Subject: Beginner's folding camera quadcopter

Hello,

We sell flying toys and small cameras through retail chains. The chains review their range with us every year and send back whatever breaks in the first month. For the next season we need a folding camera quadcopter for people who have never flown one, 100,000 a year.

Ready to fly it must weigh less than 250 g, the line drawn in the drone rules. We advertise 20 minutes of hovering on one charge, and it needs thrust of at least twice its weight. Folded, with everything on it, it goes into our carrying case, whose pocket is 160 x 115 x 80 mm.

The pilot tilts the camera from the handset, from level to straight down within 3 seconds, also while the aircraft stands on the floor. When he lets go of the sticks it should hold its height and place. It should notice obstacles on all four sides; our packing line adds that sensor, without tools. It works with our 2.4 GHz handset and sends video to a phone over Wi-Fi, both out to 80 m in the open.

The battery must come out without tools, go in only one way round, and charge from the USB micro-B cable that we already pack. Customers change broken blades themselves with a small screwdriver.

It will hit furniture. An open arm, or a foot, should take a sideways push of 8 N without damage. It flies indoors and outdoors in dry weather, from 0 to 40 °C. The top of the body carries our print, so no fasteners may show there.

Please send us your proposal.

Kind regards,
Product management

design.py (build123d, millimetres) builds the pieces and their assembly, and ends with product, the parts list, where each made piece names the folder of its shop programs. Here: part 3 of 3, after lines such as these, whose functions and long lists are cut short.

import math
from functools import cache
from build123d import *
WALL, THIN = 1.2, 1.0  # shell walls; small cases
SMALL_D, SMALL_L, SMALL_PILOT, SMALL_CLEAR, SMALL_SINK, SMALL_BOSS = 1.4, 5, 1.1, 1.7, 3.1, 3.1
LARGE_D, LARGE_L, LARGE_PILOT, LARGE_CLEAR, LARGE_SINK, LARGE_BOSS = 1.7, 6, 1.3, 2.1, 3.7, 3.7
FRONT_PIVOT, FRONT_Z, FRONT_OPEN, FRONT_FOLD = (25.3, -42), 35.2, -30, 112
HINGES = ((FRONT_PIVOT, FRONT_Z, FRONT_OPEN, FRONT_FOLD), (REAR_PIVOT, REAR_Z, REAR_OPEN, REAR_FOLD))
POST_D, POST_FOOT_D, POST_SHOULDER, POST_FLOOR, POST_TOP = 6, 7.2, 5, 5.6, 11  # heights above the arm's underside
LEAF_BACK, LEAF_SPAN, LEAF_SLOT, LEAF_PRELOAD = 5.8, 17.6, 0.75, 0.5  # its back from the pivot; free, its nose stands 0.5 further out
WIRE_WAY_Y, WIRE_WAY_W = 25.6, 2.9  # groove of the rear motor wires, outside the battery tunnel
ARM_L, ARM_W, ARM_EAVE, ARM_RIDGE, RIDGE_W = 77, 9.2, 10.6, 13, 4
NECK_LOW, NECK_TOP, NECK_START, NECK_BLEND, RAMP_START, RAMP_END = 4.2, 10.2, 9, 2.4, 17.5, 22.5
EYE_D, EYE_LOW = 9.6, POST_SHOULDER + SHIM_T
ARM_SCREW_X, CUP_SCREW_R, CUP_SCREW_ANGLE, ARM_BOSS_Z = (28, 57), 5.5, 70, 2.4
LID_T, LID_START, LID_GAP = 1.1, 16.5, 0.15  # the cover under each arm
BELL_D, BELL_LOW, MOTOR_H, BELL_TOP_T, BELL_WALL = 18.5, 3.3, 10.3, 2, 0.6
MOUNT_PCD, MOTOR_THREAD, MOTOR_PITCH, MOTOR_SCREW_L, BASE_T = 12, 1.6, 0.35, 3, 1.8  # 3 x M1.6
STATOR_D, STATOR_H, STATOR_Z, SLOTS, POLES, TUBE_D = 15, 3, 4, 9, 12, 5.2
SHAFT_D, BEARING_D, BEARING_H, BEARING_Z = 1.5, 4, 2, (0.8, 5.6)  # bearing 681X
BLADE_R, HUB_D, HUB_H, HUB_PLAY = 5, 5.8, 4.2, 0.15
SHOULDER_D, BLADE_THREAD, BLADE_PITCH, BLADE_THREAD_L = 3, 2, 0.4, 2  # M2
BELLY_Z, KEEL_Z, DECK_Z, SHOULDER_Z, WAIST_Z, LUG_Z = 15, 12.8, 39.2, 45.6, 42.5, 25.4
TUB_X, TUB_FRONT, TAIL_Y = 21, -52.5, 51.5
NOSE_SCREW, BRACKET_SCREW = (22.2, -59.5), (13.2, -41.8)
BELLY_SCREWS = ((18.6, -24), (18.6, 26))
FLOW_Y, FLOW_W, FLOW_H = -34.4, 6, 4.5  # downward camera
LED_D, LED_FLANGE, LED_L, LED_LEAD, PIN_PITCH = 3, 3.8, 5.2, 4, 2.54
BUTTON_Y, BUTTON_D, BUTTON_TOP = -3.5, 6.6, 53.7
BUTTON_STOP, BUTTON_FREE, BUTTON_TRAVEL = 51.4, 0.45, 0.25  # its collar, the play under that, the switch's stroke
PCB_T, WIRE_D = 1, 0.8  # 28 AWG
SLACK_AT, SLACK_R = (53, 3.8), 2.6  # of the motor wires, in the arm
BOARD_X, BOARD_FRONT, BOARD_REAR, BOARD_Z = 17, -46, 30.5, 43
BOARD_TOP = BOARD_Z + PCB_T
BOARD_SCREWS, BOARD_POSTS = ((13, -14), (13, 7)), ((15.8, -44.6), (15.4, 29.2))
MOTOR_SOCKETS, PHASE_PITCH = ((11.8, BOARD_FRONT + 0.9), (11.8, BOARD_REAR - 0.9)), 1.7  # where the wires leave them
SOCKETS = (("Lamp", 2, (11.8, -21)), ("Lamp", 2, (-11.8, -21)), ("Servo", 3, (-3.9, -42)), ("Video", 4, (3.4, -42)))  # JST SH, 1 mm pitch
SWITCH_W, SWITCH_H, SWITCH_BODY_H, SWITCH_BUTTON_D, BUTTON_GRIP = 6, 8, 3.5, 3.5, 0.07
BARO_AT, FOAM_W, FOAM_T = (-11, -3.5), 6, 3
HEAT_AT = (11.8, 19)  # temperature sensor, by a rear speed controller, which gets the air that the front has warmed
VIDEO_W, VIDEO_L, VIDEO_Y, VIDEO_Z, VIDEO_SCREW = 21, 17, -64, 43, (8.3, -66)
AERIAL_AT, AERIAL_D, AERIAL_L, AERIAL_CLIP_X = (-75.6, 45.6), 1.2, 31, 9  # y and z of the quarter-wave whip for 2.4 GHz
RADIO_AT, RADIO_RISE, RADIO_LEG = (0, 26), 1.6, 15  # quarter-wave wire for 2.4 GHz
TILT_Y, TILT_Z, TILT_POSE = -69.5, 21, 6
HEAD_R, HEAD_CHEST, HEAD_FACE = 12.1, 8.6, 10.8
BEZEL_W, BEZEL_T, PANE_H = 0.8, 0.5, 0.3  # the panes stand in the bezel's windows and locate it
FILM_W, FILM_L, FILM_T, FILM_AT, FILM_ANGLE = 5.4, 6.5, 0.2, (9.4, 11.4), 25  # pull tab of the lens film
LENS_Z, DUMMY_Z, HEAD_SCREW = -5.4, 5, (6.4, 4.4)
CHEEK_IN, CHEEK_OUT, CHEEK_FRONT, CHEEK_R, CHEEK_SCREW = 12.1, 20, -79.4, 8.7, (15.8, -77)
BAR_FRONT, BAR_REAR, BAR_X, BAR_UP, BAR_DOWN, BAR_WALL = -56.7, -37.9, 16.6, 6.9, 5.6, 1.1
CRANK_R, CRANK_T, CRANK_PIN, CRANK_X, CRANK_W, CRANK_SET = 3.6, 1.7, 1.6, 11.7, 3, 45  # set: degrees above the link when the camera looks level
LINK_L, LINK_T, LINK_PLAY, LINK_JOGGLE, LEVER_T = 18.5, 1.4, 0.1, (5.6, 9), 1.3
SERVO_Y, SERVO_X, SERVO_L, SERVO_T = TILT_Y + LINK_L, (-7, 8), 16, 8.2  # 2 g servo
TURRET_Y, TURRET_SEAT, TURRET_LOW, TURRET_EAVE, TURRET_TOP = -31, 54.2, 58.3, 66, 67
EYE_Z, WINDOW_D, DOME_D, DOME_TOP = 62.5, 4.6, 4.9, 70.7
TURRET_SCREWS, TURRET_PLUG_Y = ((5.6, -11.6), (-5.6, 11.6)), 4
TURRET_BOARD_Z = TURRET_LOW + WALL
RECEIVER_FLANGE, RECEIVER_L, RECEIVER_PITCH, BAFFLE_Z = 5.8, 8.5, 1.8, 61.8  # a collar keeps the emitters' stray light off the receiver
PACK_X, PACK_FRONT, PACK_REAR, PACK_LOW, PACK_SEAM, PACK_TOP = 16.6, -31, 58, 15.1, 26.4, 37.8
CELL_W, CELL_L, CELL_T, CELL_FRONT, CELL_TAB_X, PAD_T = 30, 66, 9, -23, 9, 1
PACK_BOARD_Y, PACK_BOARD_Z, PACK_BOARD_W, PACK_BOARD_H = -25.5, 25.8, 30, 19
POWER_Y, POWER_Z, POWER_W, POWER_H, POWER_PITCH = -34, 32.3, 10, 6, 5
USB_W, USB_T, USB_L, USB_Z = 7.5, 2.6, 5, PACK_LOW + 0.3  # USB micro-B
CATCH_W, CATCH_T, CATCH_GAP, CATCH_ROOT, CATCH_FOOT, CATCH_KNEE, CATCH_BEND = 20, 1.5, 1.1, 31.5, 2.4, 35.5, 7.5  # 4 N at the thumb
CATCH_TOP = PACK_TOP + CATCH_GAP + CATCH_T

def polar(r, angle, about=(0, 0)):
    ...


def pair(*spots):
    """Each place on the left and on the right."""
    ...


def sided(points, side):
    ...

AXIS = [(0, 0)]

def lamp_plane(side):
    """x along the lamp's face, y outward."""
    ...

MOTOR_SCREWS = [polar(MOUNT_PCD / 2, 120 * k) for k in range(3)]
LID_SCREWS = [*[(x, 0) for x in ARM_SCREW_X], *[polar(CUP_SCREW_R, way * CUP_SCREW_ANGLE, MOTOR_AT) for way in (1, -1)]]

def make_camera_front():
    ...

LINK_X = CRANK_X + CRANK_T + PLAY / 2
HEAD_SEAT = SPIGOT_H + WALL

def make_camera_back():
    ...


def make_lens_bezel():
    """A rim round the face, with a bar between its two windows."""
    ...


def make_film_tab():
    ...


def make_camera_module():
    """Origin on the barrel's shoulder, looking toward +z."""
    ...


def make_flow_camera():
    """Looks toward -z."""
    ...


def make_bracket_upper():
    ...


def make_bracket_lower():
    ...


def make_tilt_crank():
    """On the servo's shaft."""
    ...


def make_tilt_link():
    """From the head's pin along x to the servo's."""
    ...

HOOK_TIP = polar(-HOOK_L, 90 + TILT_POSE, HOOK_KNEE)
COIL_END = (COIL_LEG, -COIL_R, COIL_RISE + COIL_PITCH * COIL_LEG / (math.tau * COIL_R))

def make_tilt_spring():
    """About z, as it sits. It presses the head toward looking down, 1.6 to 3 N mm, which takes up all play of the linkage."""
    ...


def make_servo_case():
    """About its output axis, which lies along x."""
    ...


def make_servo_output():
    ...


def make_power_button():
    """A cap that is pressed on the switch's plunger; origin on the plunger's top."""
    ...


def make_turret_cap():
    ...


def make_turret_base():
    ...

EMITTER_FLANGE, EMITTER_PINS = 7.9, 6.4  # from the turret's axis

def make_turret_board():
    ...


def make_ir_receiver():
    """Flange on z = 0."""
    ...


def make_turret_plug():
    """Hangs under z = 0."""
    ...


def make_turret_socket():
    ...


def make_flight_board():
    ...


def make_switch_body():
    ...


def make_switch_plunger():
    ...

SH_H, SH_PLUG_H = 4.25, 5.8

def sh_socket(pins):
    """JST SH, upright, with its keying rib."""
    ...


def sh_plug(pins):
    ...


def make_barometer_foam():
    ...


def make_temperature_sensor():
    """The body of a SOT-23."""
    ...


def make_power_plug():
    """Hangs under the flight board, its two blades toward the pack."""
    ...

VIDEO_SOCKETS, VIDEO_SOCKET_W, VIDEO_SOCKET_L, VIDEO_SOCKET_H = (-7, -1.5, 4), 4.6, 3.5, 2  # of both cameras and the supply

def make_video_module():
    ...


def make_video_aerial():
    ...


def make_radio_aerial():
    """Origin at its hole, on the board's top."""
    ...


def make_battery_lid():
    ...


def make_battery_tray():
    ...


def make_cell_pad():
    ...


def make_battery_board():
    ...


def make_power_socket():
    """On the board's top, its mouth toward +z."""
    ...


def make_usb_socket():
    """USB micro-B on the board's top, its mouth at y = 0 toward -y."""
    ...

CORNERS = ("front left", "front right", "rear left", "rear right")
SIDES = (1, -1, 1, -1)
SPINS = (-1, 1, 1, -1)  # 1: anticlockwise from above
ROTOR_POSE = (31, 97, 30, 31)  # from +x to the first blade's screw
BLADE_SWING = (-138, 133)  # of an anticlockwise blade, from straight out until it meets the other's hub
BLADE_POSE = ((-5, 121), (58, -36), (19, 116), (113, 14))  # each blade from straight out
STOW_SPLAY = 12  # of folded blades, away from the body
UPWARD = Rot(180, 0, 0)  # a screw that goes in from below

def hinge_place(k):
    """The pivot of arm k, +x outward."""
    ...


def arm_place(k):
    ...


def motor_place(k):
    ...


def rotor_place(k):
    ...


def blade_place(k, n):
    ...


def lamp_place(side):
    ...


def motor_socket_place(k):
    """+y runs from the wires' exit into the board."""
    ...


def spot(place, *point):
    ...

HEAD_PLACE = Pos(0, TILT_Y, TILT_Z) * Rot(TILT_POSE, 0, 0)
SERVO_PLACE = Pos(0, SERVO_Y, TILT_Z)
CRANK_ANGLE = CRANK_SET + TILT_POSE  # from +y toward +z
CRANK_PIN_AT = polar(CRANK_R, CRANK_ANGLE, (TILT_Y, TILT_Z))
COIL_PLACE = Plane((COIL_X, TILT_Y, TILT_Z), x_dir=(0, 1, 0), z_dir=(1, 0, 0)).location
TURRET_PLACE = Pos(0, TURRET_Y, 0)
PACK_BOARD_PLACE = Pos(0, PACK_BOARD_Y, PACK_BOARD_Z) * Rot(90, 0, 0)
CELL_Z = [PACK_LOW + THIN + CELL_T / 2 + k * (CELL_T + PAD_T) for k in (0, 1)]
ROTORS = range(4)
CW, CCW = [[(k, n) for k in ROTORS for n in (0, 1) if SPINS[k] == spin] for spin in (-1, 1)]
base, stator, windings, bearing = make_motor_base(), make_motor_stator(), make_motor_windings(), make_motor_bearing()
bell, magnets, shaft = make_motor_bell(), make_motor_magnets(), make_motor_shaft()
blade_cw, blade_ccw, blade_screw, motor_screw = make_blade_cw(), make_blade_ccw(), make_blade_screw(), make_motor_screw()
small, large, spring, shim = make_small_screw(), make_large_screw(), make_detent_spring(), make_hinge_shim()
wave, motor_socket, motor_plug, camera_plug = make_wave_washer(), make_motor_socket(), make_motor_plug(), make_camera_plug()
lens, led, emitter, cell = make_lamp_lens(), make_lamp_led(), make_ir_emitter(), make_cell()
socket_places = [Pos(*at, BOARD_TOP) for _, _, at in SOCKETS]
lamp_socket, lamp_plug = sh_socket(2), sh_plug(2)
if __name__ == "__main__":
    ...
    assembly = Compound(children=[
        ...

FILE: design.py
        *[arm_place(k) * Pos(x, SIDES[k] * y, ARM_BOSS_Z - LID_T) * UPWARD * small for k in ROTORS for x, y in LID_SCREWS],  # Leg screw
        *[hinge_place(k) * Pos(0, 0, POST_SHOULDER) * shim for k in ROTORS],  # Hinge shim
        *[hinge_place(k) * Pos(-LEAF_BACK, 0, EYE_LOW) * spring for k in ROTORS],  # Detent spring
        *[hinge_place(k) * Pos(0, 0, NECK_TOP) * wave for k in ROTORS],  # Wave washer
        *[hinge_place(k) * Pos(0, 0, POST_FLOOR - WALL) * UPWARD * large for k in ROTORS],  # Hinge screw
        *[Pos(x, y, FRONT_Z + POST_FLOOR - WALL) * UPWARD * large for x, y in pair(NOSE_SCREW)],  # Nose screw
        *[Pos(x, y, BELLY_Z - THIN) * UPWARD * small for x, y in pair(*BELLY_SCREWS)],  # Belly screw
        *[motor_place(k) * base for k in ROTORS],  # Motor base
        *[motor_place(k) * stator for k in ROTORS],  # Motor stator
        *[motor_place(k) * windings for k in ROTORS],  # Motor windings
        *[motor_place(k) * Pos(0, 0, z) * bearing for k in ROTORS for z in BEARING_Z],  # Motor bearing
        *[rotor_place(k) * bell for k in ROTORS],  # Motor bell
        *[rotor_place(k) * magnets for k in ROTORS],  # Motor magnets
        *[rotor_place(k) * shaft for k in ROTORS],  # Motor shaft
        *[motor_place(k) * Pos(x, y, -WALL) * UPWARD * motor_screw for k in ROTORS for x, y in MOTOR_SCREWS],  # Motor screw
        *[blade_place(k, n) * blade_cw for k, n in CW],  # Propeller blade CW
        *[blade_place(k, n) * blade_ccw for k, n in CCW],  # Propeller blade CCW
        *[blade_place(k, n) * blade_screw for k in ROTORS for n in (0, 1)],  # Blade screw
        Location() * make_bracket_upper(),  # Camera bracket upper-1
        Location() * make_bracket_lower(),  # Camera bracket lower-1
        *[Pos(x, y, TILT_Z + HEAD_SEAT) * small for x, y in pair(CHEEK_SCREW)],  # Cheek screw
        *[Pos(x, y, TILT_Z - WALL) * UPWARD * large for x, y in pair(BRACKET_SCREW)],  # Bracket screw
        HEAD_PLACE * make_camera_front(),  # Camera shell front-1
        HEAD_PLACE * make_camera_back(),  # Camera shell back-1
        *[HEAD_PLACE * Pos(x, HEAD_SEAT, z) * Rot(-90, 0, 0) * small for x, z in pair(HEAD_SCREW)],  # Camera screw
        HEAD_PLACE * Pos(0, -HEAD_FACE, 0) * Rot(90, 0, 0) * make_lens_bezel(),  # Lens bezel-1
        HEAD_PLACE * Pos(FILM_AT[0], -HEAD_FACE - BEZEL_T, FILM_AT[1]) * Rot(90, 0, FILM_ANGLE) * make_film_tab(),  # Film tab-1
        HEAD_PLACE * Pos(0, BAR_WALL - HEAD_FACE, LENS_Z) * Rot(90, 0, 0) * make_camera_module(),  # Camera module-1
        SERVO_PLACE * make_servo_case(),  # Tilt servo case-1
        SERVO_PLACE * Rot(TILT_POSE, 0, 0) * make_servo_output(),  # Tilt servo output-1
        Plane((CRANK_X, SERVO_Y, TILT_Z), x_dir=(0, *polar(1, CRANK_ANGLE)), z_dir=(1, 0, 0)).location * make_tilt_crank(),  # Tilt crank-1
        COIL_PLACE * make_tilt_spring(),  # Tilt spring-1
        Plane((LINK_X, *CRANK_PIN_AT), x_dir=(0, 1, 0), z_dir=(1, 0, 0)).location * make_tilt_link(),  # Tilt link-1
        Pos(0, FLOW_Y, KEEL_Z + WALL) * make_flow_camera(),  # Flow camera-1
        *[lamp_place(side) * lens for side in (1, -1)],  # Lamp lens
        *[lamp_place(side) * Pos(0, 0.6 - LED_L, 0) * Rot(-90, 0, 0) * led for side in (1, -1)],  # Lamp LED
        Pos(0, 0, BOARD_Z) * make_flight_board(),  # Flight board-1
        *[Pos(x, y, BOARD_TOP) * small for x, y in pair(*BOARD_SCREWS, VIDEO_SCREW)],  # Board screw
        Pos(0, BUTTON_Y, BOARD_TOP) * make_switch_body(),  # Power switch body-1
        Pos(0, BUTTON_Y, BOARD_TOP) * make_switch_plunger(),  # Power switch plunger-1
        Pos(0, BUTTON_Y, BOARD_TOP + SWITCH_H) * make_power_button(),  # Power button-1
        Pos(*BARO_AT, BOARD_TOP) * make_barometer_foam(),  # Barometer foam-1
        Pos(*HEAT_AT, BOARD_TOP) * make_temperature_sensor(),  # Temperature sensor-1
        Location() * make_power_plug(),  # Power plug-1
        *[motor_socket_place(k) * motor_socket for k in ROTORS],  # Motor socket
        *[motor_socket_place(k) * motor_plug for k in ROTORS],  # Motor plug
        *[place * lamp_socket for place in socket_places[:2]],  # Lamp socket
        *[place * lamp_plug for place in socket_places[:2]],  # Lamp plug
        socket_places[2] * sh_socket(3),  # Servo socket-1
        socket_places[2] * sh_plug(3),  # Servo plug-1
        socket_places[3] * sh_socket(4),  # Video socket-1
        socket_places[3] * sh_plug(4),  # Video plug-1
        Pos(0, VIDEO_Y, VIDEO_Z) * make_video_module(),  # Video module-1
        *[Pos(x, VIDEO_Y + VIDEO_L / 2, VIDEO_Z + PCB_T) * camera_plug for x in VIDEO_SOCKETS],  # Camera plug
        Pos(0, *AERIAL_AT) * make_video_aerial(),  # Video aerial-1
        Pos(*RADIO_AT, BOARD_TOP) * make_radio_aerial(),  # Radio aerial-1
        TURRET_PLACE * Pos(0, TURRET_PLUG_Y, BOARD_TOP) * make_turret_socket(),  # Turret socket-1
        TURRET_PLACE * make_turret_cap(),  # Turret cap-1
        TURRET_PLACE * make_turret_base(),  # Turret base-1
        TURRET_PLACE * Pos(0, 0, TURRET_BOARD_Z) * make_turret_board(),  # Turret board-1
        TURRET_PLACE * Pos(0, TURRET_PLUG_Y, TURRET_BOARD_Z) * make_turret_plug(),  # Turret plug-1
        *[TURRET_PLACE * Rot(0, 0, 90 * k) * Pos(EMITTER_PINS - 0.9 * (k % 2 == 0), 0, TURRET_BOARD_Z + PCB_T) * emitter for k in range(4)],  # Infrared emitter
        TURRET_PLACE * Pos(0, 0, DOME_TOP - RECEIVER_L) * make_ir_receiver(),  # Infrared receiver-1
        *[TURRET_PLACE * Pos(x, y, TURRET_LOW) * UPWARD * small for x, y in TURRET_SCREWS],  # Turret screw
        Location() * make_battery_tray(),  # Battery tray-1
        Location() * make_battery_lid(),  # Battery lid-1
        *[Pos(0, CELL_FRONT, z) * cell for z in CELL_Z],  # Battery cell
        Pos(0, CELL_FRONT, CELL_Z[0] + CELL_T / 2) * make_cell_pad(),  # Cell pad-1
        PACK_BOARD_PLACE * make_battery_board(),  # Battery board-1
        PACK_BOARD_PLACE * Pos(0, POWER_Z - PACK_BOARD_Z, PCB_T) * make_power_socket(),  # Power socket-1
        PACK_BOARD_PLACE * Pos(0, USB_Z - PACK_BOARD_Z, PCB_T) * make_usb_socket(),  # Charging socket-1
    ])

    BLACK, GREY = "#1b1c1f plastic", "#55585c plastic"
    MOTOR = "brushless outrunner motor 1503, 2400 KV, 7.4 V, 4 A, sensorless, with three leads and their plug"
    SERVO = "micro servo 2 g with potentiometer, plastic gears 200:1, 0.02 N m, 5 V"
    SWITCH = "tactile switch 6 x 6 x 8, surface mount, 1.6 N"

    def made(name, material="ABS", finish=BLACK, **more):
        return {name: {"folder": name.lower().replace(" ", "_"), "material": material, "finish": finish, **more}}

    def bought(name, sold_as, material, finish, grams, **more):
        return {name: {"bought": sold_as, "material": material, "finish": finish, "grams": grams, **more}}

    def tapped(spots, d, pitch, z0, z1, male=False):
        return [{"male": male, "d": d, "pitch": pitch, "from": [x, y, z0], "to": [x, y, z1]} for x, y in spots]

    def copies(name, *numbers):
        return [f"{name}-{n}" for n in numbers]

    pieces = {}
    for entry in (
        *[made(name) for name in ("Hull", "Top cover", "Belly cover", "Camera bracket upper", "Camera bracket lower", "Camera shell front",
                                  "Camera shell back", "Power button", "Turret cap", "Turret base", "Battery tray", "Battery lid")],
        *[made(f"{end} {part} {side}", material) for end in ("Front", "Rear") for part, material in (("arm", "PC-ABS"), ("leg", "ABS")) for side in ("left", "right")],
        *[made(f"Propeller blade {hand}", "PA6-GF30", GREY) for hand in ("CW", "CCW")],
        *[made(name, "acetal (POM)", "white plastic") for name in ("Tilt crank", "Tilt link")],
        *[made(name, "FR4", "blue plastic") for name in ("Flight board", "Battery board")],
        made("Turret board", "FR4", "black plastic"),
        *[made(name, "foam", "dark grey foam") for name in ("Barometer foam", "Cell pad")],
        made("Detent spring", "stainless spring steel 301", "stainless steel", flexible=True),
        made("Tilt spring", "stainless spring steel 301", "stainless steel", flexible=True),
        made("Lens bezel", "stainless steel 304", "stainless steel"),
        made("Lamp lens", "PC", "#2a2c33 plastic"),
        made("Film tab", "PET", "#008f7c plastic"),
        *[{name: {"bought": f"TAPPING {SMALL_D}x{SMALL_L}"}} for name in ("Leg screw", "Belly screw", "Cheek screw", "Camera screw", "Board screw", "Turret screw")],
        *[{name: {"bought": f"TAPPING {LARGE_D}x{LARGE_L}"}} for name in ("Hinge screw", "Nose screw", "Bracket screw")],
        {"Motor screw": {"bought": f"ISO7045 M{MOTOR_THREAD}x{MOTOR_SCREW_L}"}},
        {"Lamp LED": {"bought": "LED 3", "finish": "clear"}},
        bought("Blade screw", "propeller shoulder screw M2, shoulder 3 x 4.35, with thread lock patch", "steel", "nickel", 0.38,
               threads=tapped(AXIS, BLADE_THREAD, BLADE_PITCH, 0, -BLADE_THREAD_L, True)),
        bought("Hinge shim", "acetal shim washer 6.2 x 9.8 x 0.3", "acetal (POM)", "black plastic", 0.02),
        bought("Wave washer", "wave spring washer 6.2 x 8.6 x 0.15, three waves, 0.45 high", "stainless spring steel 301", "stainless steel", 0.03, flexible=True),
        bought("Motor base", MOTOR, "aluminium", "aluminium", 0.7, threads=tapped(MOTOR_SCREWS, MOTOR_THREAD, MOTOR_PITCH, 0, BASE_T)),
        bought("Motor stator", MOTOR, "silicon steel", "#4f6b3a paint", 1.7),
        bought("Motor windings", MOTOR, "copper", "copper", 1.6),
        bought("Motor bearing", MOTOR, "bearing steel", "steel", 0.13),
        bought("Motor bell", MOTOR, "steel", "nickel", 3.3, threads=tapped(pair((BLADE_R, 0)), BLADE_THREAD, BLADE_PITCH, MOTOR_H, MOTOR_H - BELL_TOP_T)),
        bought("Motor magnets", MOTOR, "neodymium", "nickel", 1.1),
        bought("Motor shaft", MOTOR, "steel", "steel", 0.15),
        bought("Tilt servo case", SERVO, "PC", "#23408e plastic", 1.9),
        bought("Tilt servo output", SERVO, "acetal (POM)", "white plastic", 0.1),
        bought("Camera module", "camera module 1080p, 120 degree lens, with lead", "PC", "black plastic", 0.8),
        bought("Flow camera", "optical flow camera module VGA, with lead", "PC", "black plastic", 0.3),
        bought("Video module", "Wi-Fi video module 2.4 GHz for two cameras, 5 V 1.5 W", "FR4", "green plastic", 2),
        bought("Video aerial", "quarter-wave whip antenna 2.4 GHz, 31 mm, on its coaxial lead with U.FL plug", "copper", "grey plastic", 0.1),
        bought("Radio aerial", "quarter-wave wire antenna 2.4 GHz, tinned copper 0.9 x 31", "copper", "nickel", 0.18),
        bought("Power switch body", SWITCH, "PA6", "black plastic", 0.25),
        bought("Power switch plunger", SWITCH, "acetal (POM)", "grey plastic", 0.025),
        bought("Temperature sensor", "analogue temperature sensor SOT-23, up to 125 degrees C, surface mount", "epoxy", "black plastic", 0.01),
        bought("Power plug", "battery blade connector, 2 poles, 5 mm pitch, 15 A, right-angle male with guide ribs", "PA6", "black plastic", 1.1),
        bought("Power socket", "battery blade connector, 2 poles, 5 mm pitch, 15 A, female", "PA6", "black plastic", 0.6),
        bought("Charging socket", "USB micro-B socket, 5 V 1.8 A", "stainless steel", "nickel", 0.2),
        *[bought(f"{name} {part}", f"JST SH {part}, {pins} poles, 1 mm pitch", "PA6", "white plastic", 0.08) for name, pins, _ in SOCKETS[1:] for part in ("socket", "plug")],
        *[bought(f"Motor {part}", f"low-profile wire-to-board {part}, 3 poles, 1.7 mm pitch, 4 A, keyed, mates from above", "PA6", "black plastic", 0.07) for part in ("socket", "plug")],
        bought("Camera plug", "keyed wire-to-board plug, 4 poles, 0.8 mm pitch", "PA6", "white plastic", 0.02),
        bought("Turret socket", "four-way board socket for square pins at 2.54 mm", "PBT", "black plastic", 0.3),
        bought("Turret plug", "pin header, male 1x4, 2.54 mm pitch, long pins", "PBT", "black plastic", 0.25),
        bought("Infrared emitter", "infrared LED 3 mm, 940 nm, 50 mA, 0.06 W, right-angle leads", "epoxy", "#15151a plastic", 0.1),
        bought("Infrared receiver", "infrared receiver module 38 kHz with gain control and daylight filter, all-round 5 mm dome, 5 V", "epoxy", "#0c0c10 plastic", 0.3),
        bought("Battery cell", "lithium polymer pouch cell 903066, 3.7 V, 2 Ah, 15 C", "lithium polymer", "aluminium", 37.5),
    ):
        pieces.update(entry)

    ARMS = copies("Front arm left", 1) + copies("Front arm right", 1) + copies("Rear arm left", 1) + copies("Rear arm right", 1)
    LEGS = [name.replace("arm", "leg") for name in ARMS]
    BLADES = {place: f"Propeller blade {hand}-{n + 1}" for hand, places in (("CW", CW), ("CCW", CCW)) for n, place in enumerate(places)}
    UP, DOWN, NOSEWARD, TAILWARD, LEFT, RIGHT = [0, 0, 1], [0, 0, -1], [0, -1, 0], [0, 1, 0], [1, 0, 0], [-1, 0, 0]
    GAZE, NAPE = [[0, *polar(way, TILT_POSE)] for way in (-1, 1)]

    def share(name, k, each):
        return copies(name, *range(each * k + 1, each * k + each + 1))

    def motor_fixed(k):
        return [f"Motor {part}-{k + 1}" for part in ("base", "stator", "windings")] + share("Motor bearing", k, 2)

    def motor_turning(k):
        return [f"Motor {part}-{k + 1}" for part in ("bell", "magnets", "shaft")]

    def blades_at(k, angles):
        return {f"{CORNERS[k]} blade {n + 1}": angle - BLADE_POSE[k][n] for n, angle in enumerate(angles)}

    def stowed(k, turns=0):
        """Both blades laid back along their arm, a little outward."""
        _, _, start, fold = HINGES[k // 2]
        heading = 90 + SIDES[k] * (start + 90 + math.copysign(STOW_SPLAY, fold))
        return {f"{CORNERS[k]} rotor": (heading - 90 - ROTOR_POSE[k]) * SPINS[k] % 360 + 360 * turns, **blades_at(k, (90, -90))}

    def folded(*arms):
        return {f"{CORNERS[k]} fold": abs(HINGES[k // 2][3]) for k in arms}

    bodies, joints, stops, drives = {"frame": []}, [], [], []
    for k, corner in enumerate(CORNERS):
        fold = HINGES[k // 2][3]
        bodies[f"{corner} arm"] = [ARMS[k], LEGS[k], *share("Leg screw", k, len(LID_SCREWS)), *share("Motor screw", k, 3), *motor_fixed(k)]
        bodies[f"{corner} rotor"] = motor_turning(k) + share("Blade screw", k, 2)
        joints.append({"name": f"{corner} fold", "type": "hinge", "on": "frame", "moves": f"{corner} arm", "at": spot(hinge_place(k), 0, 0, EYE_LOW + 2),
                       "axis": [0, 0, SIDES[k] * math.copysign(1, fold)], "range": [0, abs(fold)], "holds_by": [f"Detent spring-{k + 1}", ARMS[k]], "lifted": True,
                       "after": {**stowed(k), **({**stowed(k + 2), **folded(k + 2)} if k < 2 else {})}})
        stops += [{"joint": f"{corner} fold", "at": angle, "between": [ARMS[k], "Hull-1"]} for angle in (0, abs(fold))]
        joints.append({"name": f"{corner} rotor", "type": "hinge", "on": f"{corner} arm", "moves": f"{corner} rotor",
                       "at": spot(motor_place(k), 0, 0, STATOR_Z), "axis": [0, 0, SPINS[k]]})
        drives.append({"joint": f"{corner} rotor", "by": [f"Motor stator-{k + 1}", f"Motor bell-{k + 1}"], "rated": 0.008, "peak": 0.015, "speed": 78000})
        for n in (0, 1):  # each blade swings free on its screw's shoulder, and spinning pulls it straight
            name, other = f"{corner} blade {n + 1}", f"{corner} blade {2 - n}"
            bodies[name] = [BLADES[k, n]]
            joints.append({"name": name, "type": "hinge", "on": f"{corner} rotor", "moves": name, "at": spot(blade_place(k, n), 0, 0, HUB_H / 2), "axis": UP,
                           "range": sorted(SPINS[k] * angle - BLADE_POSE[k][n] for angle in BLADE_SWING), "after": {other: -BLADE_POSE[k][1 - n]}})
    PACK_PARTS = ["Battery tray-1", "Battery lid-1", "Battery cell-1", "Battery cell-2", "Cell pad-1", "Battery board-1", "Power socket-1", "Charging socket-1"]
    bodies.update({
        "camera": ["Camera shell front-1", "Camera shell back-1", "Camera screw-1", "Camera screw-2", "Lens bezel-1", "Film tab-1", "Camera module-1"],
        "servo crank": ["Tilt servo output-1", "Tilt crank-1"],
        "tilt link": ["Tilt link-1"],
        "battery": PACK_PARTS,
        "button": ["Power button-1", "Power switch plunger-1"],
    })
    link_x = LINK_X + LINK_T / 2
    joints += [
        {"name": "camera tilt", "type": "hinge", "on": "frame", "moves": "camera", "at": [0, TILT_Y, TILT_Z], "axis": LEFT, "range": [-TILT_POSE, 90 - TILT_POSE]},
        {"name": "servo shaft", "type": "hinge", "on": "frame", "moves": "servo crank", "at": [SERVO_X[1] + 1, SERVO_Y, TILT_Z], "axis": LEFT},
        {"name": "link pin", "type": "hinge", "on": "servo crank", "moves": "tilt link", "at": [link_x, CRANK_PIN_AT[0] + LINK_L, CRANK_PIN_AT[1]], "axis": LEFT},
        {"name": "battery", "type": "slide", "on": "frame", "moves": "battery", "at": [0, 0, PACK_SEAM], "axis": TAILWARD, "range": [0, TAIL_Y - PACK_FRONT],
         "comes_out": True, "after": {"battery catch": CATCH_BEND}, "holds_by": ["Battery lid-1", "Hull-1"]},
        {"name": "power button", "type": "slide", "on": "frame", "moves": "button", "at": [0, BUTTON_Y, BUTTON_STOP], "axis": DOWN, "range": [0, BUTTON_TRAVEL],
         "holds_by": "hand"},  # the switch's own dome returns it
    ]
    drives.append({"joint": "camera tilt", "by": ["Tilt servo case-1", "Tilt servo output-1"], "rated": 0.01, "peak": 0.02, "speed": 40})

    def cable(d, colour, *legs):
        """legs: a body's name, then points on it. The cable runs smoothly through them."""
        points = [(body, Vector(*p)) for body, *run in legs for p in run]
        steps = [(b - a).normalized() for (_, a), (_, b) in zip(points, points[1:])]
        ways = [steps[0], *[(a + b).normalized() for a, b in zip(steps, steps[1:])], steps[-1]]
        return {"d": d, "finish": f"{colour} plastic", "through": [[body, [round(v, 2) for v in p], [round(v, 3) for v in way]] for (body, p), way in zip(points, ways)]}

    def slack(y):
        """Two humps between the arm's screws; folding draws about 10 mm out of them."""
        (x, z), turns = SLACK_AT, [(polar(SLACK_R, 45 * k), (k + 2) // 4) for k in range(17)]
        return [(x - 2 * SLACK_R * bend - (-1) ** bend * sin, y, z + SLACK_R - cos) for (cos, sin), bend in turns]

    # The run of the left motors' wires in the hull: points of the middle wire, and the way to its neighbour.
    # They pass the post under the shim, lie in a loose bow that folding takes up, and are walled off from spring and battery.
    HULL_RUNS = ((((27.2, -46.9, 39.7), (0.4, -0.9, 0)), ((25, -49.4, 39.7), (0.9, -0.4, 0)), ((24, -52.6, 39.7), (0.9, -0.4, 0)), ((21, -54.8, 39.7), (0.1, -1, 0)),
                  ((17.6, -54.9, 40.4), (0, -1, 0)), ((14, -54, 42.6), (-0.7, -0.8, 0)), ((11.9, -50.4, 44.9), (-1.6, -0.2, 0))),
                 (((27.4, 43.4, 19.6), (0, 0.9, 0.2)), ((24.2, 42, 18.6), (-0.3, 0.4, -0.8)), ((22.7, 38.5, 18), (0, 0, -1)), ((23.6, 35, 17.8), (0, 0, -1)),
                  ((25.3, 31.6, 17.7), (0, 0, -1)), ((24.6, 28.2, 17.8), (0, 0, -1)), ((22, 26, 19), (-0.4, -0.6, -0.7)), ((20.9, WIRE_WAY_Y, 22.6), (0, -1, 0)),
                  ((20.6, WIRE_WAY_Y, 25.8), (0, -1, 0)), ((19.2, WIRE_WAY_Y, 30), (0, -1, 0)), ((18.8, WIRE_WAY_Y + 0.1, 37), (0, -1, 0)), ((18.4, 27, 41.4), (0, -0.8, 0.6)),
                  ((18.2, 30.6, 44), (0, -0.4, 0.9)), ((18.2, 33.6, 44.8), (0.1, 0, 1)), ((17.2, 35.9, 45.1), (0.3, 0.4, 0.9)),
                  ((14.9, 36.8, 45.2), (-0.6, 0.9, 0.6)), ((12.7, 35.8, 45.2), (-1.4, 0.7, 0.2)), ((11.8, 33.5, 45.2), (-1.8, 0, 0))))

    def phase_wire(k, n):
        """Wire n (-1, 0, 1) of motor k: down through the cup, along the arm, under the eye, round the post and into its plug."""
        side, way, step = SIDES[k], -math.copysign(1, HINGES[k // 2][3]), n * (WIRE_D + 0.1)
        in_arm = [(ARM_L - 5.4, step, 9), (ARM_L - 5.4, step, 6.6), (ARM_L - 8.8, step, 3.5), (ARM_SCREW_X[1] + 3, 2.4, 4.3 - step), (ARM_SCREW_X[1] - 0.5, 2.4, 4.3 - step),
                  *slack(1.4 + step), (ARM_SCREW_X[0], 2.4, 4.6 - step), (20, 1.1 + 0.7 * step, 6.7 - 0.7 * step), (14, step, 6), (9.4, step, 4.7), (6.2 + step / 3, 0.9 + step, POST_SHOULDER - 0.6)]
        (x, y), inward = MOTOR_SOCKETS[k // 2], 1 if k < 2 else -1
        in_hull = [tuple(Vector(at) + Vector(aside) * step) for at, aside in HULL_RUNS[k // 2]]
        in_plug = [(x - n * PHASE_PITCH, y + inward * depth, BOARD_TOP + 1.2) for depth in (-1, 0.2)]
        return cable(WIRE_D, "black", (f"{CORNERS[k]} arm", *[spot(arm_place(k), u, side * way * v, z) for u, v, z in in_arm]), ("frame", *sided(in_hull + in_plug, side)))

    PLUG_Z, VIDEO_IN, VIDEO_SOCKET_Z = BOARD_TOP + SH_PLUG_H - 1, VIDEO_Y + VIDEO_L / 2 + 1, VIDEO_Z + PCB_T + 1
    (LAMP_X, LAMP_Y), (SERVO_PLUG_X, PLUG_Y), (VIDEO_PLUG_X, _) = [(x, y - 1.3) for _, _, (x, y) in (SOCKETS[0], *SOCKETS[2:])]

    def lamp_wire(side, way):
        place, x = lamp_place(side), side * LAMP_X + way * 0.5
        lead = [spot(place, -way * PIN_PITCH / 2, 0.6 - LED_L - LED_LEAD + y, 0) for y in (1, 0)]
        return cable(0.5, "red" if way > 0 else "black", ("frame", *lead, (x + side * 0.8, -59, 43.2), (x, -54, 46.4), (x, -46, PLUG_Z), (x, LAMP_Y - 3, PLUG_Z), (x, LAMP_Y, PLUG_Z)))

    # Supply: the pack gives VBAT, 7.4 V and 10 to 13 A at full throttle, through its 20 A fuse, its protection and the blade connector to the flight board.
    #   VBAT feeds four speed controllers, each with six MOSFETs (5 A); a 4 A plug and three 28 AWG wires lead through each arm to its motor.
    #   5 V, 1 A, from the step-down converter: tilt servo (3-pole plug), video module (4-pole plug), both lamps (2-pole plugs), turret.
    #   3.3 V, 0.3 A, from the regulator: flight controller, the speed controllers' processors, inertial sensor, barometer, temperature sensor and radio.
    #   Both cameras plug into the video module; the turret plugs straight into the flight board; the button wakes and stops the supply.
    #   There are no brakes or encoders: each speed controller reads its motor's back EMF, and the servo has its potentiometer.
    cables = [
        *[phase_wire(k, n) for k in ROTORS for n in (-1, 0, 1)],
        *[lamp_wire(side, way) for side in (1, -1) for way in (1, -1)],
        cable(1, "black", ("camera", *[spot(HEAD_PLACE, *p) for p in ((0, -3.3, LENS_Z), (0, -1.8, LENS_Z), (-2.5, 1.5, -4), (-7, 0.5, -0.6), (-11, -0.3, 0))]),
              ("frame", (-14.6, TILT_Y - 0.2, TILT_Z), (-17.7, TILT_Y + 2.8, TILT_Z), (-16.4, -60, TILT_Z), (-12.6, -52, TILT_Z + 1), (-11.6, -48.4, 27), (-9, -47.8, 33), (-7.4, -47.8, 38.6),
               (-7, -48.6, 42.4), (-7, -52, VIDEO_SOCKET_Z), (-7, VIDEO_IN, VIDEO_SOCKET_Z))),
        cable(1, "brown", ("frame", (SERVO_X[0], -48.4, TILT_Z - 1), (SERVO_X[0] - 0.6, -48.4, TILT_Z - 0.9), (-10, -48.4, TILT_Z + 2.6), (-9, -48.4, 28), (-5.4, -48, 34),
                           (SERVO_PLUG_X, -48.4, 40), (SERVO_PLUG_X, -48.4, 45.4), (SERVO_PLUG_X, -45, PLUG_Z), (SERVO_PLUG_X, PLUG_Y, PLUG_Z))),
        cable(0.8, "orange", ("frame", (0, FLOW_Y, KEEL_Z + WALL + FLOW_H), (0, FLOW_Y, 21), (0, -35.8, 26.7), (-0.6, -40.4, 30.1), (-1.5, -46, 35),
                              (-1.5, -47.8, 41), (-1.5, -52, VIDEO_SOCKET_Z), (-1.5, VIDEO_IN, VIDEO_SOCKET_Z))),
        cable(1.2, "white", ("frame", (VIDEO_SOCKETS[2], VIDEO_IN, VIDEO_SOCKET_Z), (VIDEO_SOCKETS[2], VIDEO_IN + 1.5, VIDEO_SOCKET_Z), (VIDEO_PLUG_X, -45, PLUG_Z), (VIDEO_PLUG_X, PLUG_Y, PLUG_Z))),
        cable(0.8, "grey", ("frame", (9.6, VIDEO_Y + 6.4, VIDEO_SOCKET_Z), (11.6, VIDEO_Y + 6.2, VIDEO_SOCKET_Z + 0.6), (15.6, -61, 46.8), (16.8, -68, 46.4), (18.4, -72.4, 45.8),
                            (AERIAL_L / 2 + 1, AERIAL_AT[0] + 0.3, AERIAL_AT[1]), (AERIAL_L / 2, *AERIAL_AT))),
    ]

    def put(names, way=None, travel=None):
        names = [names] if isinstance(names, str) else names
        return {"put": names, "from": way, "travel": travel} if way else {"put": names}

    BOARD_PARTS = [*copies("Motor socket", 1, 2, 3, 4), "Lamp socket-1", "Lamp socket-2", "Servo socket-1", "Video socket-1", "Turret socket-1", "Radio aerial-1", "Temperature sensor-1"]
    PLUGS = [*copies("Motor plug", 1, 2, 3, 4), "Lamp plug-1", "Lamp plug-2", "Servo plug-1", "Video plug-1"]
    CAMERA_PLUGS = copies("Camera plug", 1, 2, 3)
    EMITTERS = copies("Infrared emitter", 1, 2, 3, 4)
    order = [
        *[{"group": f"{corner} arm", "steps": [put(ARMS[k]), put(motor_fixed(k) + motor_turning(k), UP, 15), put(share("Motor screw", k, 3), DOWN, 12),
                                               put(LEGS[k], DOWN, 12), put(share("Leg screw", k, len(LID_SCREWS)), DOWN, 40)]} for k, corner in enumerate(CORNERS)],
        {"group": "camera head", "steps": [put("Camera shell front-1"), put("Camera module-1", NAPE, 15), put("Camera shell back-1", NAPE, 10), put(copies("Camera screw", 1, 2), NAPE, 20),
                                           put("Lens bezel-1", GAZE, 5), put("Film tab-1", GAZE, 5), put("Tilt spring-1", RIGHT, 5)]},
        {"group": "servo", "steps": [put(["Tilt servo case-1", "Tilt servo output-1"]), put("Tilt crank-1", LEFT, 6)]},
        {"group": "camera", "steps": [put("Camera bracket lower-1"), put("@servo", UP, 15), put("@camera head", UP, 25), put("Tilt link-1", LEFT, 8),
                                      put("Camera bracket upper-1", UP, 20), put(copies("Cheek screw", 1, 2), UP, 15)]},
        {"group": "belly", "steps": [put("Belly cover-1"), put("Flow camera-1", UP, 8)]},
        {"group": "flight board", "steps": [put("Flight board-1"), put(BOARD_PARTS, UP, 12), put(["Power switch body-1", "Power switch plunger-1"], UP, 12),
                                            put("Power button-1", UP, 6), put("Power plug-1", DOWN, 6), put("Barometer foam-1", UP, 12)]},
        *[{"group": f"lamp {n}", "steps": [put(f"Lamp lens-{n}"), put(f"Lamp LED-{n}", list(-lamp_plane(side).y_dir), 8)]} for n, side in ((1, 1), (2, -1))],
        {"group": "turret board", "steps": [put("Turret board-1"), put(EMITTERS, UP, 8), put("Infrared receiver-1", UP, 10), put("Turret plug-1", DOWN, 6)]},
        {"group": "turret", "steps": [put("Turret cap-1"), put("@turret board", DOWN, 15), put("Turret base-1", DOWN, 15), put(copies("Turret screw", 1, 2), DOWN, 15)]},
        {"group": "cells", "steps": [put("Battery board-1"), put(["Power socket-1", "Charging socket-1"], NOSEWARD, 8), put("Battery cell-1", TAILWARD, 10),
                                     put("Cell pad-1", UP, 15), put("Battery cell-2", UP, 15)]},
        {"group": "battery", "steps": [put("Battery tray-1"), put("@cells", UP, 25), put("Battery lid-1", UP, 15)]},
        put("Hull-1"), put("@camera", DOWN, 25), put(copies("Bracket screw", 1, 2), DOWN, 15), put("@belly", DOWN, 10), put(copies("Belly screw", 1, 2, 3, 4), DOWN, 10),
        put(copies("Hinge shim", 1, 2, 3, 4), UP, 30), put(copies("Detent spring", 1, 2, 3, 4), UP, 30), *[put(f"@{corner} arm", UP, 50) for corner in reversed(CORNERS)],
        put(copies("Wave washer", 1, 2, 3, 4), UP, 30), put("Video aerial-1", UP, 12), put("Video module-1", UP, 10), put(CAMERA_PLUGS, TAILWARD, 4),
        put("@flight board", UP, 20), put(copies("Board screw", *range(1, 7)), UP, 15), put(PLUGS, UP, 10), put("@lamp 1", UP, 12), put("@lamp 2", UP, 12),
        # The body stands upright in a nest until the cover is on; its screws are driven from below, through the nest
        put("Top cover-1", UP, 35), put(copies("Hinge screw", 1, 2, 3, 4) + copies("Nose screw", 1, 2), DOWN, 35),
        put(list(BLADES.values()), UP, 10), put(copies("Blade screw", *range(1, 9)), UP, 10), put("@turret", UP, 15), put("@battery", TAILWARD, 90),
    ]

    def all_corners(pose):
        return {name: value for k in ROTORS for name, value in pose(k).items()}

    product = {
        "name": "Folding camera quadcopter",
        "yearly": 100000,
        "pieces": pieces,
        "bodies": bodies,
        "joins": [
            ["Camera module-1", "Camera shell front-1", "glue"], ["Lens bezel-1", "Camera shell front-1", "glue"], ["Film tab-1", "Lens bezel-1", "glue"],
            ["Tilt crank-1", "Tilt servo output-1", "press"], ["Tilt servo case-1", "Camera bracket lower-1", "glue"], ["Power button-1", "Power switch plunger-1", "press"],
            ["Flow camera-1", "Belly cover-1", "glue"], ["Video aerial-1", "Hull-1", "glue"], ["Barometer foam-1", "Flight board-1", "glue"],
            *[[f"Lamp LED-{n}", f"Lamp lens-{n}", "glue"] for n in (1, 2)],
            *[[name, "Flight board-1", "solder"] for name in (*BOARD_PARTS, "Power switch body-1", "Power plug-1")],
            *[[name, name.replace("plug", "socket"), "press"] for name in PLUGS],  # held by their contacts and pips
            *[[name, "Video module-1", "press"] for name in CAMERA_PLUGS],
            *[[name, "Turret board-1", "solder"] for name in (*EMITTERS, "Infrared receiver-1", "Turret plug-1")],
            ["Turret base-1", "Top cover-1", "snap"],
            ["Turret plug-1", "Turret socket-1", "press"],  # spring contacts
            *[[name, "Battery board-1", "solder"] for name in ("Power socket-1", "Charging socket-1", "Battery cell-1", "Battery cell-2")],
            ["Battery cell-1", "Battery tray-1", "glue"], ["Cell pad-1", "Battery cell-1", "glue"], ["Cell pad-1", "Battery cell-2", "glue"],  # double-sided tape
            ["Battery lid-1", "Battery tray-1", "weld"],  # ultrasonic
        ],
        "joints": joints,
        "stops": stops,
        "loops": [{"between": ["tilt link", "camera"], "at": [link_x, *CRANK_PIN_AT], "axis": LEFT}],
        # The catch bends all along from its root
        "limbs": [{"name": "battery catch", "of": "Battery lid-1", "at": [0, CATCH_KNEE, CATCH_TOP - CATCH_T / 2], "axis": RIGHT, "range": [0, CATCH_BEND],
                   "box": [[-CATCH_W / 2 - 0.4, CATCH_KNEE, CATCH_TOP - CATCH_T - 0.2], [CATCH_W / 2 + 0.4, PACK_REAR + 1, CATCH_TOP + 2]]}],
        "springs": [{"copy": "Tilt spring-1", "from": ["frame", spot(COIL_PLACE, *COIL_END)], "to": ["camera", spot(COIL_PLACE, *HOOK_TIP, 0)]}],
        "bends": [[f"Detent spring-{k + 1}", ARMS[k]] for k in ROTORS],
        "drives": drives,
        "tools": [{"on": "Camera module-1", "at": spot(HEAD_PLACE, 0, -HEAD_FACE, LENS_Z), "payload_kg": 0}],
        "balances": True,
        "cables": cables,
        "order": order,
        "show": [
            {"move": all_corners(lambda k: blades_at(k, (0, 0))), "seconds": 0.6},
            {"move": {**{f"{corner} rotor": 720 for corner in CORNERS}, "camera tilt": 90 - TILT_POSE}, "seconds": 1.6, "steady": True},
            {"move": {**{f"{corner} rotor": 1260 for corner in CORNERS}, "camera tilt": -TILT_POSE}, "seconds": 1.2, "steady": True},
            {"move": all_corners(lambda k: stowed(k, 4)), "seconds": 0.8},
            {"move": folded(2, 3), "seconds": 1},
            {"move": folded(0, 1), "seconds": 1},
        ],
        "spec": {"grams": 220, "volts": 7.4, "watts": 36, "run_hours": 0.33,
                 "loads": [{"on": f"Motor base-{k + 1}", "newtons": 1.2, "way": UP} for k in ROTORS]},
    }
